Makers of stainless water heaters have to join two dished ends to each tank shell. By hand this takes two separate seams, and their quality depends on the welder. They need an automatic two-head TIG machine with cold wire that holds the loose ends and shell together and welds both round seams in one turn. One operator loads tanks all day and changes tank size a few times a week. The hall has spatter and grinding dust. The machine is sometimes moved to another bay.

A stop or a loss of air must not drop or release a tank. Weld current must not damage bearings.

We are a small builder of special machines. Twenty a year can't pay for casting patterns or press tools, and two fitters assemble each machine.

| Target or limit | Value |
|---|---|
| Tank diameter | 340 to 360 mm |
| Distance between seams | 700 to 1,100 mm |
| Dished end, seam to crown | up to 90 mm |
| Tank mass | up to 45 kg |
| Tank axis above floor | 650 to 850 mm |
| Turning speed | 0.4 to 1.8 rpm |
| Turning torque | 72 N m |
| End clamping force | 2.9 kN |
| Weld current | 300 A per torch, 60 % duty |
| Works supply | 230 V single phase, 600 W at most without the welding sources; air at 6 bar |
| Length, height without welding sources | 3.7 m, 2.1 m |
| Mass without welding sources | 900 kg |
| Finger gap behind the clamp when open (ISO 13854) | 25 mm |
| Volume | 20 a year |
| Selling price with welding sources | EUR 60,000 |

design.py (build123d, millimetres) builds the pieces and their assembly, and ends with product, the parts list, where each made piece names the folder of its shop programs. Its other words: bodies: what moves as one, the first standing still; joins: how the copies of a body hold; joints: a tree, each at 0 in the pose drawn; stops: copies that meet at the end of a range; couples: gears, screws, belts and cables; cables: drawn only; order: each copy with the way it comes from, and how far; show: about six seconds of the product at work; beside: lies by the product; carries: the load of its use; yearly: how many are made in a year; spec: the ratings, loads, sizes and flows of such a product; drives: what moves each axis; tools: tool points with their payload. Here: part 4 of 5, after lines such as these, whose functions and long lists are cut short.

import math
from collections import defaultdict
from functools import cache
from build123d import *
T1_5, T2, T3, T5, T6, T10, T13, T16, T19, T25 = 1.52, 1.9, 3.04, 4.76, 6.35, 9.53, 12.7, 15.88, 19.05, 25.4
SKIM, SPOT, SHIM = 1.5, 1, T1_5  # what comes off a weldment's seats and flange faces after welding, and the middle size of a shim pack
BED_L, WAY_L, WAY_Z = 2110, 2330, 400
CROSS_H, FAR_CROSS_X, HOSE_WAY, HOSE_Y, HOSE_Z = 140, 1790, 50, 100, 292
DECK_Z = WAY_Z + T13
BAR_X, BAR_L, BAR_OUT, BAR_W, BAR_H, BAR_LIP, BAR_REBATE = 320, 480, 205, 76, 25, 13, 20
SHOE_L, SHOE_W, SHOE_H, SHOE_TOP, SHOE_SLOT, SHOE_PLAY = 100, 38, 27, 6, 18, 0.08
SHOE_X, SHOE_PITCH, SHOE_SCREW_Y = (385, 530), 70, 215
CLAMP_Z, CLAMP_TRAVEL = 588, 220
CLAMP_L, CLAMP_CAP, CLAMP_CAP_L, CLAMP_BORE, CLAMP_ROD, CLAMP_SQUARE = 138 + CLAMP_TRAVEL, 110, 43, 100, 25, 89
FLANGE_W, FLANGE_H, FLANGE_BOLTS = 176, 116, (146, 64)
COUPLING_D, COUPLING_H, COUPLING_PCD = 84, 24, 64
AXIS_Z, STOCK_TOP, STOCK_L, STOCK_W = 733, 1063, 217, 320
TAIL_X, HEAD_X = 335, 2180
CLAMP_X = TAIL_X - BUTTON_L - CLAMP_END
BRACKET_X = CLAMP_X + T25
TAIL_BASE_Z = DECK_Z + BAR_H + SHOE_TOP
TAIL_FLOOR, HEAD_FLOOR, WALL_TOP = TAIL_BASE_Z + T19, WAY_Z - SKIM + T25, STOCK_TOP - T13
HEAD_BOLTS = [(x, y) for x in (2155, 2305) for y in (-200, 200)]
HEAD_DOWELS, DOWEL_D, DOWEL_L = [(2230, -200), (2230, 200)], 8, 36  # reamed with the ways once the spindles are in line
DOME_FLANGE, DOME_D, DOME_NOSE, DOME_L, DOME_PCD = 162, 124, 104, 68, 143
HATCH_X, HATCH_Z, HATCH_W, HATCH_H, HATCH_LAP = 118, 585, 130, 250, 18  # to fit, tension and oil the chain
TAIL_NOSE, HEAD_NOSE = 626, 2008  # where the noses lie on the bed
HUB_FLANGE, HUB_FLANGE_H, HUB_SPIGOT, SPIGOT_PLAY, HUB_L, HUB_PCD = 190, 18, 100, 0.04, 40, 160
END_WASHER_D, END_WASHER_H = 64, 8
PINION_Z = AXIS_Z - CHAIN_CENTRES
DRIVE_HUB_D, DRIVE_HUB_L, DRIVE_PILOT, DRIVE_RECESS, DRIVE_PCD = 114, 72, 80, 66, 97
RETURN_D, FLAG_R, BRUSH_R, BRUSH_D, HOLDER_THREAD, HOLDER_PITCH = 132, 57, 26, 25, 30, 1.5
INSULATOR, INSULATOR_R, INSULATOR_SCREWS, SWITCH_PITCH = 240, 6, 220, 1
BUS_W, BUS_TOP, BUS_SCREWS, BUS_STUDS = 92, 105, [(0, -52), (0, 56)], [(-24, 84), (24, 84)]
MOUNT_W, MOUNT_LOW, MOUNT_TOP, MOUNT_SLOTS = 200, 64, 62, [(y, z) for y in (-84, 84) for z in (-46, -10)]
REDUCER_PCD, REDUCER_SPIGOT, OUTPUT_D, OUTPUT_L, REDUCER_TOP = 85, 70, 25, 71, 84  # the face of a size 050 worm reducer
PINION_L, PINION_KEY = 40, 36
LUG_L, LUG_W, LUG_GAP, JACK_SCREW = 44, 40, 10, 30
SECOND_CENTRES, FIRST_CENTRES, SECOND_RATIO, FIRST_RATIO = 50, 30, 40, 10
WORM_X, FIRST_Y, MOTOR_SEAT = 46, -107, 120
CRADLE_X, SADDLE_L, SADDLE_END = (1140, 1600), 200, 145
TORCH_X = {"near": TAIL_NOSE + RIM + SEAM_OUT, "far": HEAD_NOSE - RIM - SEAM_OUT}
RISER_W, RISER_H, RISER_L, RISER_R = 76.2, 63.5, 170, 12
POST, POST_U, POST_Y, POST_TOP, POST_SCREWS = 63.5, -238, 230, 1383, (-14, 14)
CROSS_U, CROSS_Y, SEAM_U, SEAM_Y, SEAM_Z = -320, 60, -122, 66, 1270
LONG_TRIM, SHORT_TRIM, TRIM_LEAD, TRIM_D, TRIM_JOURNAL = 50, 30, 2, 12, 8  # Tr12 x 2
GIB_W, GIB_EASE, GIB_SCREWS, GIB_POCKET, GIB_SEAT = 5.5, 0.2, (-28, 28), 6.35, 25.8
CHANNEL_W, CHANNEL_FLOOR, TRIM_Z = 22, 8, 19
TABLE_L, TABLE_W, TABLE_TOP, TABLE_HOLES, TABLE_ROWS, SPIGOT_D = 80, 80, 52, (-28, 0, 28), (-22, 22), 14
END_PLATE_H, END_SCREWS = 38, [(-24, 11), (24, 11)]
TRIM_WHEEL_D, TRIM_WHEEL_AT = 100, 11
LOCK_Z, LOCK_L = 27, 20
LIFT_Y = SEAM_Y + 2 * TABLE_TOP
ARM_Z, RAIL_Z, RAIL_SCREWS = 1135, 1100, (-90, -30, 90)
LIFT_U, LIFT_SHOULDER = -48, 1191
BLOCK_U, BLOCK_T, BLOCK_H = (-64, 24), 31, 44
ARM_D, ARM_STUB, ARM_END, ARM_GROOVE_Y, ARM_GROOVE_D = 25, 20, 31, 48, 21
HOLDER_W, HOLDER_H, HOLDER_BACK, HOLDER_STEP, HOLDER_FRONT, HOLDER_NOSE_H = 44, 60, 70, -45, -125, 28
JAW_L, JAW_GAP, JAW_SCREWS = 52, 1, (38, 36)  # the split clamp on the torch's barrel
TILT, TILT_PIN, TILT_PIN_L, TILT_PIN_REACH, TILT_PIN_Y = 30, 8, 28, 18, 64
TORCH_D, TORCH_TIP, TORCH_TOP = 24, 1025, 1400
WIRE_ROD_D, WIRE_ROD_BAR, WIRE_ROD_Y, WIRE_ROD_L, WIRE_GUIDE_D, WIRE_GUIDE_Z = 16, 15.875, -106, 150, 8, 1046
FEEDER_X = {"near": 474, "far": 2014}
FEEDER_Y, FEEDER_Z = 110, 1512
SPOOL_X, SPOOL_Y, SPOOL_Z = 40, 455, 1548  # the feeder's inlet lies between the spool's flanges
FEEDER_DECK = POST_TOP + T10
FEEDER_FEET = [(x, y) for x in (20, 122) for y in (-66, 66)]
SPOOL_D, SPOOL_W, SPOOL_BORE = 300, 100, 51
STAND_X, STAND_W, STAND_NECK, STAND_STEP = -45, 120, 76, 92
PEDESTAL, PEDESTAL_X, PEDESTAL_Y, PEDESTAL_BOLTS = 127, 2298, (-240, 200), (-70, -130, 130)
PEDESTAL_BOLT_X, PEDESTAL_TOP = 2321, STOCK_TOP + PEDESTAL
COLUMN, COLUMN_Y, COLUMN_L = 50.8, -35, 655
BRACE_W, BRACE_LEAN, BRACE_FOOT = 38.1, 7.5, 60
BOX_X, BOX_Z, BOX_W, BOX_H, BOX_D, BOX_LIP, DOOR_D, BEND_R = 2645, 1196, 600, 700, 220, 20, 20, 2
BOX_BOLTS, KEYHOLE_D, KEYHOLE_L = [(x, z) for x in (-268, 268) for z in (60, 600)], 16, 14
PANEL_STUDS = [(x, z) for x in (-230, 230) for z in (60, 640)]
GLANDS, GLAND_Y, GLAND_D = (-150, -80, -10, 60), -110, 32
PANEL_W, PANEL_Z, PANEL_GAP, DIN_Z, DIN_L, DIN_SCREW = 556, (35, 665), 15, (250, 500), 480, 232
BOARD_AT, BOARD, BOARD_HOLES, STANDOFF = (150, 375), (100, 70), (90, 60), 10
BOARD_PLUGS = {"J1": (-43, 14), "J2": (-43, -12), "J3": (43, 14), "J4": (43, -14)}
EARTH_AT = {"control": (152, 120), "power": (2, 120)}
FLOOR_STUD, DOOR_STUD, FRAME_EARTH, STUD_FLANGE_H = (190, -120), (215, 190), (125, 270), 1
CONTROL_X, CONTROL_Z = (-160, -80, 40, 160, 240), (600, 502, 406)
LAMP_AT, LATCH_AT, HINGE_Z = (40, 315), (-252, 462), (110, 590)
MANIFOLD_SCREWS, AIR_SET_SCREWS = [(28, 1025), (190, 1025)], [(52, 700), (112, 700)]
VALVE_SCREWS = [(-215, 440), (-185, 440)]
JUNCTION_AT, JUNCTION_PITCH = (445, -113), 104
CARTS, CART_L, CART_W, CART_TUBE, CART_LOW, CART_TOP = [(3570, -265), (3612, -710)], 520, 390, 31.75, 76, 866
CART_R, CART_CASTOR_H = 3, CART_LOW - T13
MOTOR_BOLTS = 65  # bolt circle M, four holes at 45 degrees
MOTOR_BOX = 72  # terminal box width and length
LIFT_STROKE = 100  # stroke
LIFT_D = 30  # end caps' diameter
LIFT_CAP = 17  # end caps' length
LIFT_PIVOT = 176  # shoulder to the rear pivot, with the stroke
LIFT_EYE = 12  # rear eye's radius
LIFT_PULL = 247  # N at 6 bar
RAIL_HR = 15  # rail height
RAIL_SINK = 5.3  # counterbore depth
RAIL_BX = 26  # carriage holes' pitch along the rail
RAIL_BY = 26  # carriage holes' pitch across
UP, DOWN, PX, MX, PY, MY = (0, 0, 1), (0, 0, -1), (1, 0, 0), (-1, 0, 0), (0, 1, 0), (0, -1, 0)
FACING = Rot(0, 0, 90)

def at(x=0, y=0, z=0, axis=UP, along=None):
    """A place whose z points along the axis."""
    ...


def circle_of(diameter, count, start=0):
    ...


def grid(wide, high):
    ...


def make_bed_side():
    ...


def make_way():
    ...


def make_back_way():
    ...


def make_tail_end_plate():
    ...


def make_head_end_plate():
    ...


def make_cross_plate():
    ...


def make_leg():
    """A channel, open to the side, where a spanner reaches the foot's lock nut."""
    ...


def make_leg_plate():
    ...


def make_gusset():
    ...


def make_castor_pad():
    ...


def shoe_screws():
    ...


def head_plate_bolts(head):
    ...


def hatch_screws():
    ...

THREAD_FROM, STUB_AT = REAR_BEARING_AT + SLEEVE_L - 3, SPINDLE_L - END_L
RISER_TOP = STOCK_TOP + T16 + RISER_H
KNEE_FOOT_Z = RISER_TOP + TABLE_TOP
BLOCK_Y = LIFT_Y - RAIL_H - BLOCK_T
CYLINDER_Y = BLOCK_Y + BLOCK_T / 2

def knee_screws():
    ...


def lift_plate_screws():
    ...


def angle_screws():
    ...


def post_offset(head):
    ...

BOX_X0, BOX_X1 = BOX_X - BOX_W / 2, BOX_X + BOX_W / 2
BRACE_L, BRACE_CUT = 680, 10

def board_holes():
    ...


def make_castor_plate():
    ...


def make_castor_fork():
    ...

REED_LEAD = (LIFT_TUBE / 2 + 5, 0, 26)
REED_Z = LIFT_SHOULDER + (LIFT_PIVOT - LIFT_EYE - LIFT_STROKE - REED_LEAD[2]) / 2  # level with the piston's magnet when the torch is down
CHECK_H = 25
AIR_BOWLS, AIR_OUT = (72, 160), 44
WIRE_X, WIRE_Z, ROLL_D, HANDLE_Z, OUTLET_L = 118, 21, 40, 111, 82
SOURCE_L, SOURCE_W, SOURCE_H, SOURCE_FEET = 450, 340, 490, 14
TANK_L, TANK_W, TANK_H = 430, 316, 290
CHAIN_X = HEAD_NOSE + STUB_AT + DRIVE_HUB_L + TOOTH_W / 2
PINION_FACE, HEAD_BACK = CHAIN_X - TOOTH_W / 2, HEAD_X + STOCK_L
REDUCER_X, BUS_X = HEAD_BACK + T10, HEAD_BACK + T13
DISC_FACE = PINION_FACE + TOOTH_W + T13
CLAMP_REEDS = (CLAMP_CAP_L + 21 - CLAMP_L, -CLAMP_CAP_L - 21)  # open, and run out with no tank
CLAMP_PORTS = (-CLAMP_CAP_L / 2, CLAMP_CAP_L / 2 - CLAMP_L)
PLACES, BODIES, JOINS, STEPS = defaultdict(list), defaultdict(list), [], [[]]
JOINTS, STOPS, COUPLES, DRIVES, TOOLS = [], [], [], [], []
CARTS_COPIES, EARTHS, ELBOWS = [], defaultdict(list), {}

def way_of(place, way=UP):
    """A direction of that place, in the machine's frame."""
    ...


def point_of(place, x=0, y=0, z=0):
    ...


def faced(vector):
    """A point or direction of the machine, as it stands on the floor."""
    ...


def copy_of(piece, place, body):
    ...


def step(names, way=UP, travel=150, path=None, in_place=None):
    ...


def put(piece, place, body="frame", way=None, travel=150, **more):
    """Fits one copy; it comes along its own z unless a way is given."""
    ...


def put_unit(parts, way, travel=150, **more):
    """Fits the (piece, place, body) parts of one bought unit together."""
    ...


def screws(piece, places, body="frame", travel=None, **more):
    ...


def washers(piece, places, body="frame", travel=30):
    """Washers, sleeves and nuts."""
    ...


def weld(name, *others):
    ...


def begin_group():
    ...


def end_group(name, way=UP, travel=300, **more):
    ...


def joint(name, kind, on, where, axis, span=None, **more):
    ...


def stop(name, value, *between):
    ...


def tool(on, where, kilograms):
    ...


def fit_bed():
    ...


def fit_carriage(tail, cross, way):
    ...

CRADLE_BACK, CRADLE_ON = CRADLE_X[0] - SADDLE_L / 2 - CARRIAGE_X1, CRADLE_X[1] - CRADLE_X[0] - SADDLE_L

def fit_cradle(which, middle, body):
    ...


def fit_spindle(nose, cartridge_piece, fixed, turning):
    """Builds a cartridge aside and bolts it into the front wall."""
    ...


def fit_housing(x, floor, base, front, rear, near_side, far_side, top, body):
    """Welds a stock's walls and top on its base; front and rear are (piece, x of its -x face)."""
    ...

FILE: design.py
def fit_headstock():
    begin_group()
    base = put("Head base", at(HEAD_X, 0, WAY_Z - SKIM))
    front, rear = fit_housing(HEAD_X, HEAD_FLOOR, base, ("Head front wall", HEAD_X), ("Head rear wall", HEAD_BACK - T13), "Air set wall", "Head side wall", "Head top", "frame")
    weld(put("Front plate", at(HEAD_X, 0, AXIS_Z, MX)), front)
    lug = at(HEAD_BACK, 0, PINION_Z + REDUCER_TOP + LUG_GAP)
    weld(put("Tension lug", lug, way=PX), rear)
    end_group("headstock")
    screws("Bolt M12x40", [at(x, y, HEAD_FLOOR) for x, y in HEAD_BOLTS])
    for x, y in HEAD_DOWELS:
        JOINS.append([put("Head dowel", at(x, y, HEAD_FLOOR, DOWN), way=UP, travel=45), base, "press"])
    nose = at(HEAD_NOSE, 0, AXIS_Z, PX)
    fit_spindle(nose, "Head cartridge", "frame", "spindle")
    hub, behind = nose * Pos(0, 0, STUB_AT), lambda x, y=0, z=0: at(x, y, AXIS_Z + z, PX)
    put("Sprocket hub", hub, "spindle")
    put("End washer", hub * Pos(0, 0, HUB_L), "spindle")
    screws("Bolt M12x30", [hub * Pos(0, 0, HUB_L + END_WASHER_H)], "spindle")
    wheel = put("Chain wheel", behind(PINION_FACE), "spindle")
    put("Return disc", behind(DISC_FACE - T13), "spindle")
    screws("Countersunk screw M8x35", [behind(DISC_FACE, y, z) for y, z in circle_of(DRIVE_PCD, 4, 45)], "spindle")
    screws("Screw M6x12", [behind(DISC_FACE, FLAG_R)], "spindle")  # the home switch sees its head

    begin_group()
    reducer = at(REDUCER_X, 0, PINION_Z)
    case, output, worm, first = put_unit([("Reducer case", reducer, "frame"), ("Reducer output", reducer, "reducer output"), ("Reducer worm", reducer, "reducer worm"), ("Reducer input", reducer, "motor rotor")], UP)
    put("Reducer mount", at(HEAD_BACK, 0, PINION_Z, PX), way=MX)
    screws("Screw M8x20", [at(HEAD_BACK, y, PINION_Z + z, MX) for y, z in circle_of(REDUCER_PCD, 4, 45)])
    put("Key 8x7x36", at(PINION_FACE + PINION_L / 2, OUTPUT_D / 2 - 4, PINION_Z, PX), "reducer output", PY, 20)
    pinion = put("Chain pinion", at(PINION_FACE, 0, PINION_Z, PX), "reducer output", MX)
    screws("Set screw M6x12", [at(PINION_FACE + PINION_L / 2, OUTPUT_D / 2 + 15, PINION_Z, PY)], "reducer output")
    end_group("drive", PX, 200)
    washers("Large washer", [at(REDUCER_X, y, PINION_Z + z, PX) for y, z in MOUNT_SLOTS])
    screws("Bolt M8x25", [at(REDUCER_X + 2, y, PINION_Z + z, PX) for y, z in MOUNT_SLOTS])
    chain = put("Chain", at(CHAIN_X, 0, PINION_Z, PX), in_place="threaded")  # through the hatch, and closed with its connecting link
    put("Nut M8", lug * Pos(JACK_SCREW, 0, T13), travel=20)
    screws("Bolt M8x35", [lug * Pos(JACK_SCREW, 0, 35 - LUG_GAP)])  # pushes the reducer down against the chain's pull
    hatch = at(HEAD_X + HATCH_X, STOCK_W / 2, HATCH_Z, PY)
    put("Chain cover", hatch, travel=60)
    screws("Screw M6x10", [hatch * Pos(x, z, T3) for x, z in hatch_screws()])

    put("Brush insulator", behind(HEAD_BACK), way=UP, travel=480)
    for y, z in grid(INSULATOR_SCREWS, INSULATOR_SCREWS):
        put("Washer M6", behind(BUS_X, y, z), travel=20)
    screws("Bolt M6x25", [behind(BUS_X + 1.6, y, z) for y, z in grid(INSULATOR_SCREWS, INSULATOR_SCREWS)])
    put("Washer M6", behind(HEAD_BACK, *FRAME_EARTH), travel=20)
    EARTHS["frame"].extend(screws("Bolt M6x12", [behind(HEAD_BACK + 1.6, *FRAME_EARTH)]))
    put("Bus plate", behind(BUS_X))
    screws("Screw M6x25", [behind(BUS_X + T10, y, z) for y, z in BUS_SCREWS])
    for y, z in circle_of(2 * BRUSH_R, 4, 45):
        put_unit([("Brush holder", behind(BUS_X + T10, y, z), "frame"), ("Return brush", behind(BUS_X + T10, y, z), "frame")], PX, 80)
    put("Home switch", behind(BUS_X, FLAG_R), travel=80)
    for y, z in BUS_STUDS:
        put("Cable lug", behind(BUS_X + T10, y, z))
    screws("Bolt M8x12", [behind(BUS_X + T10 + 3, y, z) for y, z in BUS_STUDS])

    motor = reducer * at(WORM_X + FIRST_CENTRES, FIRST_Y, MOTOR_SEAT, DOWN, MX)
    stator, _, rotor = put_unit([("Motor housing", motor, "frame"), ("Motor cowl", motor, "frame"), ("Motor shaft", motor, "motor rotor")], UP)
    for x, y in circle_of(MOTOR_BOLTS, 4, 45):
        bolt = motor * Pos(x, y, 8)
        screws("Bolt M5x16", [bolt], path=[[0, 0, -17], [0, math.copysign(25, bolt.position.Y - FIRST_Y), 0], [150, 0, 0]])
    joint("reducer output", "hinge", "frame", point_of(reducer), PX)
    joint("reducer worm", "hinge", "frame", point_of(reducer, WORM_X, 0, SECOND_CENTRES), PY)
    joint("motor rotor", "hinge", "frame", point_of(motor), UP)
    COUPLES.append({"follows": "reducer output", "drive": "spindle", "between": [pinion, wheel], "belt": chain})
    COUPLES.append({"follows": "reducer worm", "drive": "reducer output", "ratio": SECOND_RATIO, "between": [worm, output], "unit": True})
    COUPLES.append({"follows": "motor rotor", "drive": "reducer worm", "ratio": FIRST_RATIO, "between": [first, worm], "unit": True})
    DRIVES.append({"joint": "spindle", "by": [stator, rotor], "rated": 200, "peak": 260, "speed": 12})  # 0.64 N m x 400 x 0.42 = 108 N m of the reducer's 135; the inverter stops at 125 %; 60 Hz

    wall = at(HEAD_X, -STOCK_W / 2, 0, MY)
    put("Valve manifold", wall)
    screws("Screw M6x50", [wall * Pos(x, z, 44) for x, z in MANIFOLD_SCREWS])
    put_unit([("Air set", wall, "frame"), ("Dump valve", wall, "frame"), *[("Air set bowl", wall * at(x, 625, AIR_OUT, MY), "frame") for x in AIR_BOWLS], ("Air set knob", wall * at(AIR_BOWLS[1], 680, AIR_OUT, PY), "frame")], MY)
    screws("Screw M6x10", [wall * Pos(x, z, 3) for x, z in AIR_SET_SCREWS])


def fit_tailstock():
    for side in (-1, 1):
        for x in SHOE_X:
            shoe = at(x, side * BAR_OUT, DECK_Z + BAR_H, UP, (side, 0, 0))
            put("Way shoe", shoe, "clamp", path=[[0, side * (SHOE_SLOT + 4), 0], [0, 0, 100]])
            put("Shoe shim", shoe * Pos(0, 0, SHOE_TOP), "clamp", travel=30)  # chosen to bring the idler level with the spindle
    begin_group()
    base = put("Tail base", at(TAIL_X, 0, TAIL_BASE_Z), "clamp")
    _, rear = fit_housing(TAIL_X, TAIL_FLOOR, base, ("Tail front wall", TAIL_X + STOCK_L - T13), ("Tail rear wall", TAIL_X), "Tail side wall", "Tail side wall", "Tail top", "clamp")
    weld(put("Rear plate", at(TAIL_X, 0, AXIS_Z, MX), "clamp"), rear)
    coupling = at(TAIL_X, 0, CLAMP_Z, MX)
    put("Rod button", coupling, "clamp")
    put("Coupling cap", coupling, "clamp")
    screws("Countersunk screw M6x35", [coupling * Pos(x, y, COUPLING_H) for x, y in circle_of(COUPLING_PCD, 4, 45)], "clamp")
    end_group("tailstock", path=[[0, 0, 1], [20, 0, 0], [0, 0, 300]])
    screws("Screw M8x35", [at(x, y, TAIL_FLOOR) for x, y in shoe_screws()], "clamp")
    fit_spindle(at(TAIL_NOSE, 0, AXIS_Z, MX), "Tail cartridge", "clamp", "idler")
    dome = at(TAIL_X - T16, 0, AXIS_Z, MX)
    put("Spindle dome", dome, "clamp")
    screws("Bolt M8x25", [dome * Pos(x, y, 12) for x, y in circle_of(DOME_PCD, 6)], "clamp")
    begin_group()
    cylinder = at(CLAMP_X, 0, CLAMP_Z, PX)
    barrel, rod = put_unit([("Clamp cylinder", cylinder, "length setting"), ("Clamp rod", cylinder, "clamp")], UP)
    put("Cylinder flange", cylinder, "length setting")
    screws("Countersunk screw M10x40", [cylinder * Pos(x, y, T25) for x, y in grid(CLAMP_SQUARE, CLAMP_SQUARE)], "length setting")
    ELBOWS["clamp"] = [put("Large elbow", at(CLAMP_X + z, 0, CLAMP_Z + CLAMP_CAP / 2, UP, outlet), "length setting", travel=20) for z, outlet in zip(CLAMP_PORTS, (MY, PX))]
    end_group("clamp cylinder", MX, 120)
    screws("Bolt M10x40", [at(CLAMP_X, y, CLAMP_Z + z, MX) for y, z in grid(*FLANGE_BOLTS)], "length setting")
    valve = at(BRACKET_X + T19, (VALVE_SCREWS[0][0] + VALVE_SCREWS[1][0]) / 2, VALVE_SCREWS[0][1], MX, MY)
    put_unit([*[(piece, valve, "length setting") for piece in ("Hand valve", "Hand valve lever", "Hand valve gauge")], ("Hand valve knob", valve * at(34, 99, 20, PX), "length setting")], UP)
    screws("Screw M6x25", [at(BRACKET_X, y, z, MX) for y, z in VALVE_SCREWS], "length setting")
    joint("clamp", "slide", "length setting", (TAIL_X, 0, CLAMP_Z), PX, [0, CLAMP_TRAVEL])
    DRIVES.append({"joint": "clamp", "by": [barrel, rod], "rated": 3100, "peak": 4712, "speed": 60})  # 5 bar less the shoes' friction; 6 bar

def head_frame(head):
    """Places a piece in a head. The far head is the near one's mirror image, so each piece is turned over about its own plane of symmetry: y = 0, or the middle of a plate."""

    def place(local, plate=None):
        if head == "near":
            return Pos(TORCH_X[head], 0, 0) * local
        turn = (lambda x, y, z: (x, y, plate - z)) if plate is not None else (lambda x, y, z: (x, -y, z))
        origin, x_tip, z_tip = (Vector(TORCH_X[head] - p.X, p.Y, p.Z) for p in ((local * Pos(*turn(*v))).position for v in ((0, 0, 0), PX, UP)))
        return Location(Plane(origin, x_tip - origin, z_tip - origin))

    return place


def fit_slide(name, frame, trim, on, lock_side):
    """A dovetail slide along the frame's x, with its handwheel at -x."""
    size, half, wheel = "Long" if trim == LONG_TRIM else "Short", TABLE_L / 2 + trim, name + " wheel"
    along, back = way_of(frame, PX), way_of(frame, MX)
    base = put(f"{size} slide base", frame, on, travel=60)
    screws("Countersunk screw M8x20", [frame * Pos(x, 0, CHANNEL_FLOOR) for x in TABLE_ROWS], on)
    begin_group()
    sided = frame if Vector(way_of(frame, PY)).dot(Vector(lock_side)) > 0 else frame * Rot(0, 0, 180)
    table = put("Slide table", sided, name)
    gib = put("Slide gib", sided, name, along, TABLE_L + 5)
    screws("Set screw M6x20", [sided * at(x, GIB_SEAT + 20, LOCK_Z, PY) for x in GIB_SCREWS], name)
    washers("Gib nut", [sided * at(x, TABLE_W / 2, LOCK_Z, PY) for x in GIB_SCREWS], name)
    axis = frame * at(0, 0, TRIM_Z, PX, PY)
    screw, nut = put_unit([(f"{size} trim screw", axis, wheel), (f"{size} trim nut", frame, name)], way_of(frame, DOWN), 60)
    JOINS.append([nut, table, "press"])  # light, for the cast iron's sake: the screw keeps the nut in
    end_group(name + " table", along if "seam" in name else back, 2 * half + 50)
    ends = []
    for x, out in ((half, PX), (-half, MX)):
        end = frame * at(x, 0, 0, out, PY if out == PX else MY)
        ends.append(put("Slide end plate", end, on, travel=40))
        screws("Screw M6x20", [end * Pos(y, z, T10) for y, z in END_SCREWS], on)
    hub = frame * at(-half - TRIM_WHEEL_AT, 0, TRIM_Z, MX, MY)
    put("Trim wheel", hub, wheel, travel=26)
    screws("Set screw M5x8", [hub * at(0, 11, 6, PY)], wheel)
    put("Lock screw", sided * at(0, GIB_SEAT + LOCK_L, LOCK_Z, PY), name, travel=25)
    turns = 360 / TRIM_LEAD
    joint(name, "slide", on, point_of(axis), along, [-trim, trim], holds_by=[gib, base])
    joint(wheel, "hinge", on, point_of(axis), back, [-trim * turns, trim * turns], holds_by=[screw, nut])  # the thread locks itself
    COUPLES.append({"follows": name, "drive": wheel, "ratio": 1 / turns, "between": [nut, screw], "unit": True})
    stop(name, trim, table, ends[0])
    stop(name, -trim, table, ends[1])


def fit_head(head, stock):
    place = head_frame(head)
    cross, seam, height, lift, tilt = (f"{head} {axis}" for axis in ("cross trim", "seam trim", "height trim", "torch lift", "torch tilt"))
    outward, deck = way_of(place(at()), MX), STOCK_TOP + T16
    begin_group()
    plate = put("Head plate", place(at(z=STOCK_TOP), T16), stock, UP)
    weld(put("Slide riser", place(at(CROSS_U, CROSS_Y + RISER_L / 2, deck + RISER_H / 2, MY), RISER_L), stock, UP), plate)
    post = weld(put("Feeder post", place(at(POST_U, POST_Y, deck)), stock), plate)
    weld(put("Post cap", place(at(POST_U, POST_Y, POST_TOP - T13)), stock), post)
    end_group(head + " head base")
    screws("Screw M10x30", [at(x, y, deck) for x, y in head_plate_bolts(head)], stock)
    fit_slide(cross, place(at(CROSS_U, CROSS_Y, RISER_TOP, UP, PY)), LONG_TRIM, stock, outward)
    begin_group()
    foot = put("Knee foot", place(at(CROSS_U, CROSS_Y, KNEE_FOOT_Z)), cross)
    weld(put("Knee", place(at(0, SEAM_Y, SEAM_Z, MY), T13), cross, UP), foot)
    end_group(head + " knee", travel=100)
    screws("Screw M8x20", [place(at(CROSS_U + u, CROSS_Y + y, KNEE_FOOT_Z + T10)) for u, y in knee_screws()], cross)
    fit_slide(seam, place(at(SEAM_U, SEAM_Y, SEAM_Z, PY)), SHORT_TRIM, cross, UP)
    fit_slide(height, place(at(SEAM_U, SEAM_Y + TABLE_TOP, SEAM_Z, PY, DOWN)), SHORT_TRIM, seam, outward)

    begin_group()
    put("Lift plate", place(at(0, LIFT_Y + T13, SEAM_Z, MY), T13), height)
    rail = place(at(0, LIFT_Y, RAIL_Z, MY, UP))
    put_unit([("Lift rail", rail, height), ("Lift carriage", rail * Pos(ARM_Z - RAIL_Z, 0, 0), lift)], MY, 50)
    screws("Screw M4x20", [rail * Pos(x, 0, RAIL_HR - RAIL_SINK) for x in RAIL_SCREWS], height)
    put("Cylinder angle", place(at(LIFT_U, LIFT_Y, LIFT_SHOULDER - T6, MX, MY), 0), height, MY)
    screws("Screw M6x16", [place(at(u, LIFT_Y - T6, z, MY)) for u, z in angle_screws()], height)
    cylinder = place(at(LIFT_U, CYLINDER_Y, LIFT_SHOULDER, DOWN, PY if head == "near" else MY))
    barrel, rod = put_unit([("Lift body", cylinder, height), ("Lift rod", cylinder, lift)], UP, 80)
    JOINS.append([put("Reed switch", place(at(LIFT_U, CYLINDER_Y, REED_Z, UP, MY)), height, MY, 40), barrel, "snap"])
    put("Nose nut", cylinder * Pos(0, 0, T6), height, travel=60)
    ELBOWS[lift] = [put("Small elbow", cylinder * at(0, LIFT_D / 2, z, PY, DOWN), height, travel=20) for z in LIFT_PORTS]
    put("Rod nut", place(at(LIFT_U, CYLINDER_Y, ARM_Z + BLOCK_H / 2)), lift, DOWN, 30)
    begin_group()
    face = place(at(0, BLOCK_Y, ARM_Z, PY))
    lift_block = put("Lift block", face, lift)
    arm = put("Torch arm", at(TORCH_X[head], BLOCK_Y, ARM_Z, MY, DOWN), lift, travel=40)
    pin = put("Tilt pin", at(TORCH_X[head], TILT_PIN_Y, ARM_Z + TILT_PIN_L - TILT_PIN_REACH, DOWN), lift, travel=35)
    JOINS.extend([[arm, lift_block, "press"], [pin, arm, "press"]])
    end_group(head + " arm", DOWN, 170)
    screws("Screw M4x35", [face * at(x, y, 0, DOWN) for x, y in grid(RAIL_BX, RAIL_BY)], lift)
    end_group(head + " lift", PY, 200)
    screws("Screw M8x25", [place(at(u, LIFT_Y + T13, z, PY)) for u, z in lift_plate_screws()], height)

    x, top = TORCH_X[head], ARM_Z + HOLDER_H / 2
    holder = put("Torch holder", at(x, 0, ARM_Z), tilt, MY, 60)
    clamp = put("Screw M6x25", at(x, ARM_GROOVE_Y, ARM_Z + ARM_GROOVE_D / 2 + 25), tilt, travel=30)  # tightened by key, it holds 14 N m against the lead's 4
    begin_group()
    put("Wire guide rod", at(x, WIRE_ROD_Y, WIRE_GUIDE_Z), tilt)
    put("Wire guide", at(x, WIRE_ROD_Y, WIRE_GUIDE_Z), tilt, PY, 50)
    screws("Set screw M5x8", [at(x, WIRE_ROD_Y, WIRE_GUIDE_Z - (WIRE_GUIDE_D - 0.1) / 2 - 8, DOWN)], tilt)
    end_group(head + " wire guide", DOWN, 50)
    put("Thumb screw", at(x, WIRE_ROD_Y - WIRE_ROD_BAR / 2 - 25, top - HOLDER_NOSE_H / 2, MY), tilt, travel=30)
    torch, _ = put_unit([("Torch", at(x, 0, TORCH_TIP), tilt), ("Torch nozzle", at(x, 0, TORCH_TIP), tilt)], UP)
    JOINS.append([put("Torch jaw", at(x, 0, ARM_Z), tilt, MX, 30), torch, "clamp"])
    screws("Screw M5x35", [at(x - HOLDER_W / 2, y, ARM_Z + z, MX) for y, z in grid(*JAW_SCREWS)], tilt)
    joint(lift, "slide", height, (x, CYLINDER_Y, ARM_Z), DOWN, [0, LIFT_STROKE])
    joint(tilt, "hinge", lift, (x, 0, ARM_Z), PY, [-TILT, TILT], holds_by=[clamp, arm])
    for end in (-TILT, TILT):
        stop(tilt, end, holder, pin)
    DRIVES.append({"joint": lift, "by": [barrel, rod], "rated": 170, "peak": LIFT_PULL, "speed": 100})
    tool(torch, (x, 0, TORCH_TIP), 2)


LIFT_PORTS = (-LIFT_CAP / 2, LIFT_EYE - LIFT_PIVOT + LIFT_CAP / 2)


def fit_feeder(head, stock):
    x, roll, spool = FEEDER_X[head], f"{head} wire feed", f"{head} spool"
    begin_group()
    plate = put("Feeder plate", at(x, 0, POST_TOP), stock)
    stand = weld(put("Spool stand", at(x + SPOOL_X + STAND_X - T10, SPOOL_Y, SPOOL_Z, PX), stock, UP), plate)
    weld(put("Stand rib", at(x + SPOOL_X + STAND_X - T10, SPOOL_Y + T10 / 2, FEEDER_DECK, MY), stock, UP), plate, stand)
    end_group(head + " feeder plate")
    screws("Screw M10x20", [at(x + post_offset(head), POST_Y + y, FEEDER_DECK) for y in POST_SCREWS], stock)
    feeder = at(x, FEEDER_Y, FEEDER_Z)
    case, shaft = put_unit([("Feeder case", feeder, stock), ("Feed roll", feeder * at(axis=PX), roll)], UP)
    put("Feeder handle", feeder * at(WIRE_X, -82, HANDLE_Z, MY), stock, travel=20)
    put("Feeder outlet", feeder * at(WIRE_X, -82, WIRE_Z, MY), stock, travel=20)
    screws("Bolt M8x16", [at(x + dx, FEEDER_Y + y, FEEDER_DECK + 8) for dx, y in FEEDER_FEET], stock)
    axle = at(x + SPOOL_X, SPOOL_Y, SPOOL_Z, PX)
    brake = put_unit([("Spool axle", axle, stock), ("Spool hub", axle, spool)], PX)
    screws("Bolt M12x25", [axle * at(0, 0, STAND_X - T10, DOWN)], stock)
    put_unit([("Spool", axle, spool), ("Spool wire", axle * Pos(0, 0, 5), spool)], PX, 170)
    put("Spool nut", axle * Pos(0, 0, SPOOL_W), spool, travel=40)
    joint(roll, "hinge", stock, point_of(feeder), PX)
    joint(spool, "hinge", stock, point_of(axle), PX, holds_by=brake)
    DRIVES.append({"joint": roll, "by": [case, shaft], "rated": 3.3, "peak": 6, "speed": 720})


# name: (what is bought, size, finish, grams, rail, place along it)
RAIL_UNITS = {
    "control": {
        "Power supply": ("DIN rail power supply 230 V to 24 V, 20 A, 480 W", (86, 125, 129), "aluminium", 1500, 1, -180),
        "Controller": ("compact PLC 24 V, 24 inputs, 16 relay outputs 2 A in four groups with their own commons", (150, 90, 75), "dark grey plastic", 600, 1, -50),
        "Analogue module": ("PLC analogue module 24 V, 2 inputs and 4 outputs 0 to 10 V", (45, 90, 75), "dark grey plastic", 200, 1, 48),
        "Safety relay": ("safety relay 24 V, 4 NO contacts 8 A and a signal contact", (23, 100, 115), "yellow plastic", 200, 1, 100),
        "Fuse terminals": ("row of 5 fuse terminals with 5 x 20 fuses: 1, 2, 2, 6.3 and 6.3 A", (42, 62, 56), "black plastic", 110, 1, 160),
        "Near feeder driver": ("DIN rail DC motor driver 24 V 8 A", (70, 90, 60), "grey plastic", 250, 0, -175),
        "Far feeder driver": ("DIN rail DC motor driver 24 V 8 A", (70, 90, 60), "grey plastic", 250, 0, -90),
        "Control terminals": ("row of 36 rail terminals 2.5 mm2 with earth terminals and end stops", (200, 50, 48), "grey plastic", 400, 0, 90)},
    "power": {
        "Breaker": ("circuit breaker 2 pole, 230 V C10", (36, 85, 75), "white plastic", 230, 1, -180),
        "Contactor": ("contactor 9 A, 24 V DC coil", (45, 77, 90), "dark grey plastic", 480, 1, -100),
        "Inverter": ("frequency inverter 230 V 0.2 kW, 1.4 A, with current limit and motor protection, rail mounted", (72, 142, 140), "dark grey plastic", 1100, 1, 20),
        "Power terminals": ("row of 20 rail terminals 4 mm2 with earth terminals and end stops", (140, 50, 48), "grey plastic", 300, 0, -60)},
}
CONTROL_ROWS = (["Selector"] * 5, ["Yellow button"] * 2 + ["Black button"] + ["Yellow button"] * 2, ["Black button", "Speed knob", "Stop button", "Black button", "Speed knob"])
DOOR_SWING = {"control": 125, "power": 110}
CABINET = {"control": at(BOX_X, COLUMN_Y - COLUMN / 2, BOX_Z), "power": at(BOX_X, COLUMN_Y + COLUMN / 2, BOX_Z, UP, MX)}


def fit_column():
    begin_group()
    middle, lean = PEDESTAL_X + PEDESTAL / 2, math.radians(BRACE_LEAN)
    pedestal = put("Pedestal", at(middle, PEDESTAL_Y[1], STOCK_TOP + PEDESTAL / 2, MY), way=UP)
    for y, way in zip(PEDESTAL_Y, (MY, PY)):
        weld(put("Pedestal cap", at(middle, y, STOCK_TOP + PEDESTAL / 2, way)), pedestal)
    lower = weld(put("Lower arm", at(PEDESTAL_X + PEDESTAL, COLUMN_Y, PEDESTAL_TOP - COLUMN / 2, PX)), pedestal)
    columns = [weld(put("Column", at(x, COLUMN_Y, PEDESTAL_TOP, UP, along)), under) for x, along, under in ((BOX_X0 + COLUMN / 2, MX, pedestal), (BOX_X1 - COLUMN / 2, PX, lower))]
    weld(put("Upper arm", at(BOX_X0, COLUMN_Y, PEDESTAL_TOP + COLUMN_L + COLUMN / 2, PX), way=UP), *columns)
    brace = at(BOX_X0 - BRACE_W / 2, BRACE_FOOT, PEDESTAL_TOP, (0, -math.sin(lean), math.cos(lean)), (0, -math.cos(lean), -math.sin(lean))) * Pos(0, 0, -BRACE_CUT)
    weld(put("Column brace", brace, way=MX), pedestal, columns[0])
    end_group("column", PX, 300)
    for y in PEDESTAL_BOLTS:
        screws("Screw M12x20", [at(PEDESTAL_BOLT_X, y, STOCK_TOP + T5)], path=[[0, 0, 150], [0, math.copysign(400, y), 0]])


def earth_stud(kind, place, sheet, body="frame"):
    JOINS.append([put("Earth stud", place, body, travel=20), sheet, "weld"])  # stud-welded
    EARTHS[kind].append(put("Nut M5", place * Pos(0, 0, STUD_FLANGE_H), body, travel=20))


def fit_cabinet(kind):
    box, name, door_body, latch = CABINET[kind], kind.capitalize(), f"{kind} door", f"{kind} door latch"
    out, facing = way_of(box, MY), lambda x, y, z: box * at(x, y, z, MY)
    hinges = [box * Pos(BOX_W / 2 + 6, 6 - BOX_D, z) for z in HINGE_Z]
    screws("Flange bolt", [facing(x, -T1_5, z) for x, z in BOX_BOLTS], travel=20)  # left a turn loose until the cabinet hangs on them
    begin_group()
    wrap = put(f"{name} cabinet", box * Pos(0, 0, T2))
    for x, z in PANEL_STUDS:
        JOINS.append([put("Panel stud", facing(x, 0, z), way=way_of(box, PY), travel=35), wrap, "press"])
    floor = weld(put(f"{name} cabinet floor", box, way=DOWN), wrap)
    earth_stud(kind, box * Pos(*FLOOR_STUD, T2), floor)
    weld(put(f"{name} cabinet lid", box * Pos(0, 0, BOX_H - T2)), wrap)
    for hinge in hinges:
        weld(put("Hinge pin half", hinge, way=way_of(box, PX)), wrap)
    for x in GLANDS:
        put("Gland", box * at(x, GLAND_Y, 0, DOWN), travel=30)
        put("Gland nut", box * Pos(x, GLAND_Y, T2), travel=30)
    end_group(kind + " cabinet", path=[[0, 0, KEYHOLE_L], way_of(box, (0, -400, 0))])
    for x, z in PANEL_STUDS:
        put("Panel spacer", facing(x, -T1_5, z), travel=250)
    begin_group()
    deck = -T1_5 - PANEL_GAP - T3
    put("Mounting plate", facing(0, deck + T3, 0))
    rails = [put("Din rail", facing(0, deck, z)) for z in DIN_Z]
    for piece, (_, _, _, _, rail, x) in RAIL_UNITS[kind].items():
        JOINS.append([put(piece, facing(x, deck, DIN_Z[rail]), travel=30), rails[rail], "snap"])
    rail_screws, (earth_x, earth_z) = [(x, z) for x in (-DIN_SCREW, DIN_SCREW) for z in DIN_Z], EARTH_AT[kind]
    screws("Screw M5x10", [facing(x, deck - 1, z) for x, z in rail_screws])
    EARTHS[kind].extend(screws("Screw M5x10", [facing(earth_x, deck, earth_z)]))
    step([copy_of("Nut M5", box * at(x, deck + T3, z, PY), "frame") for x, z in (*rail_screws, EARTH_AT[kind])], way_of(box, PY), 15)
    if kind == "control":
        step([copy_of("Standoff", facing(x, deck, z), "frame") for x, z in board_holes()], out, 20)
        put("Relay board", facing(BOARD_AT[0], deck - STANDOFF, BOARD_AT[1]))
        screws("Screw M3x6", [facing(x, deck - STANDOFF - 1.6, z) for x, z in board_holes()])
    end_group(kind + " panel", out, 300)
    washers("Nut M6", [facing(x, deck, z) for x, z in PANEL_STUDS])

    begin_group()
    skin = -BOX_D - DOOR_D
    pan = put(f"{name} door", box * at(0, skin, BOX_H / 2, PY, MX), door_body)
    for hinge in hinges:
        weld(put("Hinge socket half", hinge, door_body, way_of(box, PX)), pan)
    earth_stud(kind, box * at(DOOR_STUD[0], skin + T1_5, DOOR_STUD[1], PY), pan, door_body)
    if kind == "control":
        for piece, x, z in [(piece, x, z) for row, z in zip(CONTROL_ROWS, CONTROL_Z) for piece, x in zip(row, CONTROL_X)] + [("Lamp", *LAMP_AT)]:
            put(piece, facing(x, skin, z), door_body, travel=30)
            put("Contact block", facing(x, skin, z), door_body, way_of(box, PY), 30)
    lock = facing(LATCH_AT[0], skin, LATCH_AT[1])
    barrel, handle = put_unit([("Door lock", lock, door_body), ("Door handle", lock, latch)], out, 40)
    put("Nose nut", lock * at(0, 0, -T1_5, DOWN), door_body, travel=40)
    cam = put("Door cam", lock, latch, way_of(box, PY), 20)
    end_group(door_body, path=[[0, 0, 26], way_of(box, (20, 0, 0)), way_of(box, (0, -200, 0))])  # lowered onto its pins
    joint(door_body, "hinge", "frame", point_of(hinges[0]), UP, [0, DOOR_SWING[kind]], after={latch: 90}, holds_by=[cam, wrap])
    joint(latch, "hinge", door_body, point_of(lock), out, [0, 90], holds_by=[handle, barrel])  # the lock has its own detent


SOURCE_KNOBS = [(y, 450) for y in (40, -15, -70, -120)] + [(y, 378) for y in (115, 55, -5, -62, -120)]


def fit_cart(x, y):
    before = set(BODIES["frame"])
    half_l, half_w, levels = (CART_L - CART_TUBE) / 2, (CART_W - CART_TUBE) / 2, (CART_LOW + CART_TUBE / 2, CART_TOP - CART_TUBE / 2)
    corners, posts, longs = grid(2 * half_l, 2 * half_w), {}, []
    begin_group()
    for dy in (-half_w, half_w):
        posts[-half_l, dy] = put("Cart upright", at(x - half_l, y + dy, CART_LOW))
        pair = [weld(put("Cart long rail", at(x - half_l + CART_TUBE / 2, y + dy, z, PX)), posts[-half_l, dy]) for z in levels]
        posts[half_l, dy] = weld(put("Cart upright", at(x + half_l, y + dy, CART_LOW), way=PX), *pair)
        longs.append(pair)
    for dx in (-half_l, half_l):
        for z in levels:
            weld(put("Cart cross rail", at(x + dx, y + half_w - CART_TUBE / 2, z, MY), way=(dx / half_l, 0, 0)), posts[dx, -half_w], posts[dx, half_w])
    for dx, dy in corners:
        weld(put("Cart foot", at(x + dx, y + dy, CART_LOW, DOWN)), posts[dx, dy])
    shelf = weld(put("Cart shelf", at(x, y, CART_LOW + CART_TUBE), path=[[0, 0, 100], [0, 450, 0]]), *[pair[0] for pair in longs])
    top = weld(put("Cart top", at(x, y, CART_TOP)), *[pair[1] for pair in longs])
    for dx, dy in corners:
        castor = at(x + dx, y + dy, CART_CASTOR_H)
        put_unit([("Cart castor", castor, "frame"), ("Cart wheel", castor * at(-20, 0, 25 - CART_CASTOR_H, PY), "frame")], DOWN, 40)
    cooler = at(x - TANK_L / 2, y, CART_LOW + CART_TUBE + T2)
    tank = put_unit([(piece, cooler, "frame") for piece in ("Cooler tank", "Cooler pump", "Cooler radiator")], MX, 550)[0]
    source = at(x - CART_L / 2 + 5, y, CART_TOP + T2)
    parts = [("Power source", source), ("Power source panel", source), *[("Power source knob", source * at(6, dy, z, MX)) for dy, z in SOURCE_KNOBS], ("Power source switch", source * at(6, 115, 322, MX)),
             *[("Power source socket", source * at(6, dy, 60, MX)) for dy in (-120, -35, 60)]]
    case = put_unit([(piece, place, "frame") for piece, place in parts], UP)[0]
    JOINS.extend([[tank, shelf, "rests"], [case, top, "rests"]])
    end_group(f"cart {len(PLACES['Cart top'])}", PX, 300)
    CARTS_COPIES.extend(name for name in BODIES["frame"] if name not in before)


tail_plate, cross_plate, near_way = fit_bed()
carriage = fit_carriage(tail_plate, cross_plate, near_way)
near_saddle, cradle_levers = fit_cradle("near", CRADLE_X[0], "cradle setting")
far_saddle, _ = fit_cradle("far", CRADLE_X[1], "frame")
joint("cradle setting", "slide", "frame", (CRADLE_X[0], 0, WAY_Z), PX, [-CRADLE_BACK, CRADLE_ON], holds_by=[cradle_levers[0], near_way])
stop("cradle setting", -CRADLE_BACK, near_saddle, carriage)
stop("cradle setting", CRADLE_ON, near_saddle, far_saddle)
fit_headstock()
fit_tailstock()
for side_of_tank, its_stock in (("near", "clamp"), ("far", "frame")):
    fit_head(side_of_tank, its_stock)
    fit_feeder(side_of_tank, its_stock)
put("Junction box", at(*JUNCTION_AT, STOCK_TOP), "clamp")
screws("Screw M5x12", [at(JUNCTION_AT[0] + dx, JUNCTION_AT[1], STOCK_TOP + 3) for dx in (-JUNCTION_PITCH / 2, JUNCTION_PITCH / 2)], "clamp")
fit_column()
fit_cabinet("control")
fit_cabinet("power")
for cart in CARTS:
    fit_cart(*cart)
put("Mains plug", at(3800, 110, 26, PX), way=UP)


# Cables and hoses

CABLES = []
BODY_OF = {name: body for body, names in BODIES.items() for name in names}
BLACK, GREY, EARTH, AIR = "black rubber", "grey plastic", "#9acd32 plastic", "#f56f1e plastic"


def cable(diameter, finish, *route):
    """A route is points, (point, direction) pairs, and the names of the bodies that carry what follows."""
    stations, body = [], "frame"
    for item in route:
        if isinstance(item, str):
            body = item
        else:
            stations.append((body, *map(Vector, item)) if len(item) == 2 else (body, Vector(item), None))
    through = []
    for k, (body, point, way) in enumerate(stations):
        chords = [(b[1] - a[1]).normalized() for a, b in zip(stations[max(k - 1, 0):k + 1], stations[max(k, 1):k + 2])]
        way = way or sum(chords, Vector())
        through.append([body, faced(point), faced(Vector(way.X, way.Y, way.Z if point.Z > diameter else 0).normalized())])  # level where it lies on the floor
    CABLES.append({"d": diameter, "finish": finish, "through": through})


def out_of(name, point, way=UP):
    piece, _, number = name.rpartition("-")
    place = PLACES[piece][int(number) - 1]
    return BODY_OF[name], (point_of(place, *point), way_of(place, way))


def into(name, point, way=UP):
    return out_of(name, point, -Vector(way))


def outlet(elbow):
    body = 24 if elbow.startswith("Large") else 15
    return elbow, (body / 2 + 14, 0, 0.65 * body), PX


def terminal(unit, x, side):
    """A terminal on the top (1) or the bottom (-1) of a unit on a rail."""
    high = {**RAIL_UNITS["control"], **RAIL_UNITS["power"]}[unit][1][1]
    return f"{unit}-1", (x, side * high / 2, 20), (0, side, 0)


def in_cabinet(kind, *points):
    return [point_of(CABINET[kind], *point) for point in points]


def gland(kind, number, core, way=DOWN):
    """The way through a gland with a four-hole insert."""
    x, y = circle_of(12, 4, 45)[core]
    ends = [(point, way) for point in in_cabinet(kind, (GLANDS[number] + x, GLAND_Y + y, 20), (GLANDS[number] + x, GLAND_Y + y, -38))]
    return ends if way == DOWN else ends[::-1]


def shifted(points, x=0, y=0, z=0):
    return [(a + x, b + y, c + z) for a, b, c in points]


def floor_loop(lane):
    """From behind the headstock along the floor, in a bow that lets the tailstock travel."""
    return [*shifted([(2330, 330, 120), (2050, 380, 5), (1500, 400, 5), (1080, 520, 5)], y=11 * lane), ((700 - 11 * lane, 900 + 11 * lane, 5), MX)]


def wire_cabinets():
    control, power = (lambda *points, kind=kind: in_cabinet(kind, *points) for kind in CABINET)
    cable(10, BLACK, *out_of("Mains plug-1", (0, 0, 0), DOWN), (3620, 110, 5), (3020, 270, 5), (2840, 220, 250), (2800, 110, 950), *gland("power", 0, 0, UP), *into(*terminal("Power terminals", -60, -1)))
    cable(7, GREY, *out_of(*terminal("Power terminals", -60, 1)), *into(*terminal("Breaker", 0, -1)))
    cable(7, GREY, *out_of(*terminal("Breaker", 0, 1)), *power((-140, -40, 590)), *into(*terminal("Contactor", 0, 1)))
    cable(7, GREY, *out_of(*terminal("Breaker", 10, 1)), *power((-150, -85, 570), (-140, -120, 480), (-110, -70, 350)), *into(*terminal("Power terminals", -40, 1)))
    cable(7, GREY, *out_of(*terminal("Contactor", 8, -1)), *power((-50, -40, 385)), *into(*terminal("Inverter", -22, -1)))
    cable(4, GREY, *out_of(*terminal("Contactor", -10, -1)), *into(*terminal("Power terminals", -10, 1)))
    cable(6, GREY, *out_of(*terminal("Inverter", 0, -1)), *into(*terminal("Power terminals", 50, 1)))
    cable(9, BLACK, *out_of(*terminal("Inverter", 22, -1)), *gland("power", 3, 0), (2600, 80, 900), (2610, -10, 720), *into("Motor housing-1", (-MOTOR_BOX / 2, 71, -76), MX))
    for number, core, x, low in ((1, 0, -20, 1060), (2, 1, 20, 1085)):  # 230 V and control, from one cabinet to the other
        cable(8, BLACK, *out_of(*terminal("Power terminals", x, -1)), *gland("power", number, 0), (BOX_X - 40 * number + 40, -35, low), *gland("control", 1, core, UP), *into(*terminal("Control terminals", -104 + 12 * number, -1)))
    for kind, inside in zip(CABINET, (control, power)):
        floor_nut, plate_screw, door_nut = EARTHS[kind]
        cable(4, EARTH, *out_of(*terminal(f"{kind.capitalize()} terminals", 62, -1)), *into(plate_screw, (0, 4.3, 2.5), PY))
        cable(4, EARTH, *out_of(plate_screw, (0, -4.3, 2.5), MY), *inside((140, -70, 40)), *into(floor_nut, (0, 4, 3), PY))
        cable(4, EARTH, *out_of(plate_screw, (4.3, 0, 2.5), PX), *inside((225, -60, 110), (262, -150, 60)), f"{kind} door", *inside((255, -200, 120)), *into(door_nut, (0, 4, 3.5), PY))
    cable(5, EARTH, *out_of(*terminal("Power terminals", 38, -1)), *gland("power", 2, 2), (2560, 125, 1040), *into(EARTHS["frame"][0], (0, 0, 4)))
    cable(7, GREY, *out_of(*terminal("Control terminals", -92, 1)), *control((-90, -45, 350)), *into(*terminal("Power supply", 0, -1)))
    cable(7, GREY, *out_of(*terminal("Power supply", -10, 1)), *control((-150, -40, 632), (120, -40, 625)), *into(*terminal("Fuse terminals", 8, 1)))
    cable(4, GREY, *out_of(*terminal("Fuse terminals", -12, 1)), *control((100, -40, 600), (-60, -40, 595)), *into(*terminal("Controller", -50, 1)))
    cable(4, GREY, *out_of(*terminal("Safety relay", -6, 1)), *control((50, -40, 578)), *into(*terminal("Controller", 55, 1)))
    cable(6, GREY, *out_of(*terminal("Fuse terminals", -12, -1)), *control((130, -40, 432)), *into(*terminal("Safety relay", 8, -1)))
    cable(4, GREY, *out_of(*terminal("Fuse terminals", 12, -1)), *control((160, -75, 420), (125, -75, 330)), *into(*terminal("Control terminals", 35, 1)))
    cable(12, GREY, *out_of(*terminal("Controller", 50, -1)), *into(*terminal("Control terminals", -70, 1)))
    cable(6, GREY, *out_of(*terminal("Analogue module", 12, -1)), *into(*terminal("Control terminals", -45, 1)))
    cable(4, GREY, *out_of(*terminal("Safety relay", -1, -1)), *control((80, -40, 380)), *into(*terminal("Control terminals", -25, 1)))
    for k, head in enumerate(TORCH_X):
        driver = f"{head.capitalize()} feeder driver"
        cable(5, GREY, *out_of(*terminal("Safety relay", -10 + 5 * k, -1)), *control((-30, -62 - 8 * k, 385 - 10 * k)), *into(*terminal(driver, 20, 1)))
        cable(4, GREY, *out_of(*terminal("Controller", -60 + 25 * k, -1)), *into(*terminal(driver, -10, 1)))
        cable(4, GREY, *out_of(*terminal("Analogue module", -14 + 8 * k, -1)), *control((-40, -84 - 8 * k, 400 - 10 * k)), *into(*terminal(driver, 5, 1)))
    for unit, x, plug, bend in (("Safety relay", 3, "J1", (88, -30, 410)), ("Controller", 66, "J2", (45, -52, 385))):
        cable(4, GREY, *out_of(*terminal(unit, x, -1)), *control(bend), *into("Relay board-1", (-BOARD[0] / 2 + 2, BOARD_PLUGS[plug][1], 6), MX))
    for k, plug in enumerate(("J3", "J4")):
        cable(4, GREY, *out_of("Relay board-1", (BOARD[0] / 2 - 2, BOARD_PLUGS[plug][1], 6), PX), *control((240 - 14 * k, -38, 350 - 8 * k)), *into(*terminal("Control terminals", 90 - 14 * k, 1)))
    rows = [[f"Contact block-{5 * row + column + 1}" for column in range(5)] for row in range(3)]
    emergency = rows[2].pop(CONTROL_ROWS[2].index("Stop button"))
    knobs = [name for name, piece in zip(rows[2], [piece for piece in CONTROL_ROWS[2] if piece != "Stop button"]) if piece == "Speed knob"]
    rows[2] = [name for name in rows[2] if name not in knobs]
    cable(6, GREY, *out_of(*terminal("Analogue module", 0, 1)), *control((100, -70, 590), (225, -95, 500), (256, -140, 340)), "control door", *control((252, -158, 350)), *into(knobs[1], (6, -8, -48), DOWN))  # screened
    cable(4, GREY, *out_of(knobs[1], (-6, -8, -48), DOWN), "control door", *control((80, -135, 372)), *into(knobs[0], (6, -8, -48), DOWN))
    cable(5, GREY, *out_of(*terminal("Safety relay", 8, 1)), *control((150, -60, 600), (235, -80, 520), (248, -130, 300)), "control door", *control((190, -165, 260), (90, -150, 340)), *into(emergency, (0, -8, -48), DOWN))
    blocks = [*rows[0][::-1], *rows[1], *rows[2][::-1], "Contact block-16"]
    cable(10, GREY, *out_of(*terminal("Control terminals", 20, 1)), *control((114, -44, 328), (178, -100, 350), (252, -150, 400)), "control door", *control((262, -140, 560)), *into(blocks[0], (6, 0, -48), DOWN))
    for a, b in zip(blocks, blocks[1:]):
        cable(4, GREY, *out_of(a, (-6, 8, -48), DOWN), *into(b, (6, -8, -48), DOWN))


def wire_machine():
    def from_terminals(x, number, core):
        return *out_of(*terminal("Control terminals", x, -1)), *gland("control", number, core)

    cable(7, BLACK, *from_terminals(-60, 2, 2), (2590, -180, 1050), *into("Valve manifold-1", (320, 1025, 22), PX))
    cable(5, BLACK, *from_terminals(-48, 2, 1), (2640, -110, 950), (2590, 20, 790), *into("Home switch-1", (0, 0, 24)))
    cable(5, BLACK, *from_terminals(-36, 2, 3), (2640, -215, 880), (2540, -245, 640), (2440, -250, 480), (2330, -240, 450), *into("Air set-1", (116, 625, AIR_OUT), MY))
    cable(5, GREY, *from_terminals(-72, 2, 0), (2665, -190, 900), (2600, -235, 640), (2480, -262, 540), (2400, -275, 470), (2300, -290, 500), (2225, -290, 640), *into("Dump valve-1", (22, 697, AIR_OUT + 36)))
    behind = lambda lane: shifted([(2520, -60, 1050), (2500, 120, 980), (2450, 270, 600)], x=11 * lane)
    for number, (head, stock) in enumerate((("near", "clamp"), ("far", "frame")), 1):
        x, case = FEEDER_X[head], f"Feeder case-{number}"
        run = [*behind(0), *floor_loop(0), stock, ((560, 320, 480), UP), (540, 200, 800), (555, 290, 1080)] if head == "near" else [(2470, -60, 1085), (2450, 200, 1060), (2250, 295, 1110)]
        cable(7, BLACK, *out_of(*terminal(f"{head.capitalize()} feeder driver", 0, -1)), *gland("control", 0, number), *run, (x + SPOOL_X + 85, 296, 1300), (x + SPOOL_X + 85, 288, 1405), (x + 20, 235, 1415), (x - 30, 175, 1450), *into(case, (5, 30, -35), MX))
        cable(9, BLACK, *out_of(f"Feeder outlet-{number}", (0, 0, OUTLET_L)), *CONDUITS[head], f"{head} torch tilt", (TORCH_X[head], -250, 1065), *into(f"Wire guide-{number}", (0, -24, 0), MY))
        cable(1, "stainless steel", stock, (x + SPOOL_X + SPOOL_W / 2, SPOOL_Y - 40, SPOOL_Z + 131), (x + SPOOL_X + SPOOL_W / 2 + 15, SPOOL_Y - 175, SPOOL_Z + 35), *into(case, (WIRE_X, 82, WIRE_Z), PY))
    cable(8, BLACK, *from_terminals(-20, 3, 1), *behind(1), *floor_loop(1), "clamp", ((572, 320, 480), UP), (552, 200, 800), (572, 215, 1020), (570, 100, 1090), (555, -70, 1092), *into("Junction box-1", (42, 14, 28), PX))
    cable(4, BLACK, *out_of("Reed switch-1", REED_LEAD), (714, 98, 1325), (699, 40, 1362), "clamp", (650, -30, 1290), (560, -105, 1150), *into("Junction box-1", (42, -14, 52), PX))
    cable(4, BLACK, *out_of("Reed switch-2", REED_LEAD), (1920, 98, 1325), (1935, 40, 1362), "frame", (2080, -20, 1350), (2265, 120, 1260), (2330, 240, 1150), (2470, 170, 1040), (2620, -60, 1060), *gland("control", 3, 2, UP), *into(*terminal("Control terminals", -8, -1)))
    reed = lambda k, end: ("Clamp cylinder-1", (CLAMP_SQUARE / 2 - 10, CLAMP_SQUARE / 2 + 4, CLAMP_REEDS[k] + 14 * end), (0, 0, end))
    cable(4, BLACK, *out_of(*reed(0, 1)), *into(*reed(1, -1)))
    corner = ((322, 166, 826), UP)
    cable(13, "white plastic", *out_of(*reed(1, -1)), (112, 60, 652), (150, 120, 655), (240, 165, 720), "clamp", corner)  # a spiral wrap where it flexes
    cable(7, BLACK, "clamp", corner, (326, 60, 940), (324, -50, 1045), (340, -84, 1075), *into("Junction box-1", (-62, 24, 16), MX))


def wire_welders():
    socket = lambda cart, k: (f"Power source socket-{3 * cart + k + 1}", (0, 0, 24))
    high = [(3195, -215, 860), (3080, -200, 750), (2910, -165, 800), (2740, -135, 980)]
    low = [(3225, -655, 780), (3215, -610, 440), (3170, -500, 315), (3090, -325, 345), (2925, -200, 480), (2750, -125, 400)]
    cable(18, BLACK, *out_of(*socket(0, 2)), *high, (2600, -70, 1105), (2545, 110, 1100), (2515, 270, 1050), (2435, 355, 1030), (2340, 325, 1085),  # a loop for the length setting
          (2280, 215, 1190), (2272, 60, 1240), (2200, -85, 1280), (1950, -95, 1305),
          "clamp", (1150, -85, 1265), (700, -70, 1305), ((588, -30, 1415), UP), "near torch tilt", ((674, -8, 1500), PX), *into("Torch-1", (0, 0, TORCH_TOP - TORCH_TIP)))
    cable(18, BLACK, *out_of(*socket(1, 2)), *low, (2610, 20, 340), (2560, 260, 200), coupling := ((2330, 440, 130), MX))
    cable(20, "#d8aaa8 rubber", coupling, (2120, 400, 220), (2040, 300, 470), (1930, 170, 550), (1810, 150, 680), (1790, 175, 860), (1800, 225, 1150),
          "far torch tilt", (1835, 205, 1390), ((1860, 95, 1495), MY), *into("Torch-2", (0, 0, TORCH_TOP - TORCH_TIP)))  # the far lead runs on in a heat sleeve
    lug = lambda k: (f"Cable lug-{k}", (0, 40, 7.6), PY)
    cable(14, BLACK, *out_of(*socket(0, 0)), (3205, -400, 820), (3215, -450, 480), *shifted(low[3:], z=40), (2640, 0, 520), (2580, 24, 820), (2500, 24, 925), *into(*lug(2)))
    cable(14, BLACK, *out_of(*socket(1, 0)), (3250, -790, 880), *shifted(low, z=18, x=-8), (2630, -40, 500), (2580, -24, 820), (2500, -24, 925), *into(*lug(1)))
    for cart, run in enumerate((shifted(high[::-1], z=20), [(2730, -175, 700), *shifted(low[-2::-1], z=-14, x=8)])):
        x, y = CARTS[cart]
        panel, source, tank = (f"{piece}-{cart + 1}" for piece in ("Power source panel", "Power source", "Cooler tank"))
        cable(6, BLACK, *out_of(*terminal("Control terminals", 76 + 14 * cart, -1)), *gland("control", 3, 3 * cart), *run, (x - 350, y + 75, 935), *into(panel, (-20, 80, 112), MX))
        cable(8, "clear", *out_of(*socket(cart, 1)), (x - 320, y - 110, 890), (x - 295, y - 222, 770), (x - 180, y - 226, 560), *into(f"Cooler pump-{cart + 1}", (90, -154, TANK_H + 96), MY))
        cable(8, "clear", *out_of(panel, (6, 15, 48), MX), (x - 305, y + 50, 860), (x - 250, y + 100, 650), *into(tank, (45, 115, TANK_H + 30)))
        cable(7, BLACK, *out_of(source, (SOURCE_L, 0, 60), PX), (x + 310, y + 30, 800), (x + 200, y + 140, 600), (x - 20, y + 145, 520), *into(f"Cooler pump-{cart + 1}", (90, 70, TANK_H + 96), PY))
        cable(16, BLACK, *out_of(source, (SOURCE_L, 110, 420), PX), (x + 350, y + 130, 1050), (x + 380, y + 170, 250), (x + 430, y + 380, 8))  # 380 V
        cable(8, "#2f66b8 plastic", *out_of(source, (SOURCE_L, 60, 90), PX), (x + 330, y + 80, 820), (x + 350, y + 110, 200), (x + 390, y + 360, 4))  # argon


def pipe_air():
    cable(13, "#f2d21c rubber", (2900, 420, 7), (2600, 60, 7), (2575, -190, 250), (2665, -200, 440), (2570, -204, 625), *into("Air set-1", (258, 650, AIR_OUT), PX))
    cable(10, AIR, *out_of("Dump valve-1", (-4, 660, AIR_OUT), MX), (2122, -204, 718), (2140, -200, 910), *into("Valve manifold-1", (24, 980, 36), MX))

    def bundle(k):
        """Nine hoses leave the manifold, swing out, and go down behind the air set."""
        out, y = 11 * (k // 3 - 1), 11 * (k % 3 - 1)
        return [((2325, y - 196, 981 + out), PX), (2480 + 0.5 * out, y - 196, 950 + 0.9 * out), ((2568 + out, y - 196, 820), DOWN), (2520 + 0.7 * out, y - 192, 710 - 0.7 * out),
                (2462 + 0.9 * out, 0.8 * y - 186, 570), ((2440 + out, y - 175, 430), DOWN), (2380 + 0.5 * out, y - 110, 320 - out)]

    for k, elbow in enumerate(ELBOWS["far cradle lift"] + ELBOWS["near cradle lift"]):
        y, z = grid(18, 18)[2 * k]
        ways = [((x, HOSE_Y + y, HOSE_Z + z), MX) for x in (BED_L + 20, FAR_CROSS_X - 15)]
        last = [(1600, 135 + z, 235), "cradle setting", (995, 145, 210), (975, 135, 270), (1085, 115, 260)] if k else [(1650, 120 + y, 270)]
        cable(8, AIR, *bundle(2 + k), (2260, 60 + y, HOSE_Z + z), *ways, *last, *into(*outlet(elbow)))
        y, z = grid(18, 18)[2 * k + 1]  # the pilot line, which lets the beam sink
        ways = [((x, HOSE_Y + y, HOSE_Z + z), MX) for x in (BED_L + 20, FAR_CROSS_X - 15)]
        last = [(1600, 145, 222), "cradle setting", (1200, 60, 200)] if k else [(1665, 50, 235)]
        cable(4, AIR, *bundle(k), (2260, 60 + y, HOSE_Z + z), *ways, *last, *into(f"Check valve-{2 - k}", (0, -20, CHECK_H / 2), MY))
    for k, elbow in enumerate(ELBOWS["near torch lift"]):
        cable(8, AIR, *bundle(4 + k), (2340, 150, 220 + 11 * k), *floor_loop(2 + k), "clamp", ((310 + 11 * k, 330, 450), UP), (300 + 11 * k, 195, 610), (300 + 11 * k, 182, 760), (365, 172, 850 - 11 * k),
              (570 + 11 * k, 300, 1010), (614 + 11 * k, 300, 1150), "near height trim", *([(734, 235, 1320), (749, 160, 1320)], [(729, 250, 1380), (739, 175, 1440)])[k], *into(*outlet(elbow)))
    for k, elbow in enumerate(ELBOWS["far torch lift"]):
        cable(8, AIR, *bundle(6 + k), (2370, 150, 300 + 11 * k), (2340 + 11 * k, 290, 480), (2250 + 11 * k, 250, 850), (2060 - 11 * k, 300, 1040), (2020 - 11 * k, 300, 1150),
              "far height trim", *([(1900, 235, 1320), (1885, 160, 1320)], [(1905, 250, 1380), (1895, 175, 1440)])[k], *into(*outlet(elbow)))
    valve = lambda x, y: ("Hand valve-1", (x, y, 48))
    cable(8, AIR, *bundle(8), (2340, 150, 245), *floor_loop(4), "length setting", ((236, 330, 400), UP), (219, 170, 600), (189, 40, 662), (174, -100, 645), (159, -185, 580), *into(*valve(18, 112)))
    cable(10, AIR, *out_of(*outlet(ELBOWS["clamp"][1])), (50, -25, 665), (134, -130, 595), *into(*valve(-14, 92)))
    cable(10, AIR, *out_of(*outlet(ELBOWS["clamp"][0])), (202, -105, 642), (174, -165, 585), *into(*valve(-4, 112)))
    pilot = lambda k: out_of(ELBOWS["clamp"][k], (24, 0, 36), PX)  # each check valve is opened by the other port's air
    cable(4, AIR, *pilot(1), (40, -60, 665), (120, -165, 565), *into(*valve(12, 92)))
    cable(4, AIR, *pilot(0), (205, -110, 668), (165, -215, 600), *into(*valve(28, 92)))


CONDUITS = {"near": [(690, -220, 1515), (755, -390, 1360), (762, -420, 1160)], "far": [(2100, -200, 1540), (2020, -385, 1430), (1935, -380, 1210)]}
wire_cabinets()
wire_machine()
wire_welders()
pipe_air()


def copies(piece, shape):
    return [FACING * place * shape for place in PLACES[piece]]


if __name__ == "__main__":
    assembly = Compound(children=[
        *copies("Bed side", make_bed_side()),  # Bed side
        *copies("Tail end plate", make_tail_end_plate()),  # Tail end plate
        *copies("Head end plate", make_head_end_plate()),  # Head end plate
        *copies("Cross plate", make_cross_plate()),  # Cross plate
        *copies("Way", make_way()),  # Way
        *copies("Back way", make_back_way()),  # Back way
        *copies("Leg", make_leg()),  # Leg

        *copies("Leg plate", make_leg_plate()),  # Leg plate
        *copies("Gusset", make_gusset()),  # Gusset
        *copies("Castor pad", make_castor_pad()),  # Castor pad
        *copies("Castor plate", make_castor_plate()),  # Castor plate
        *copies("Castor fork", make_castor_fork()),  # Castor fork
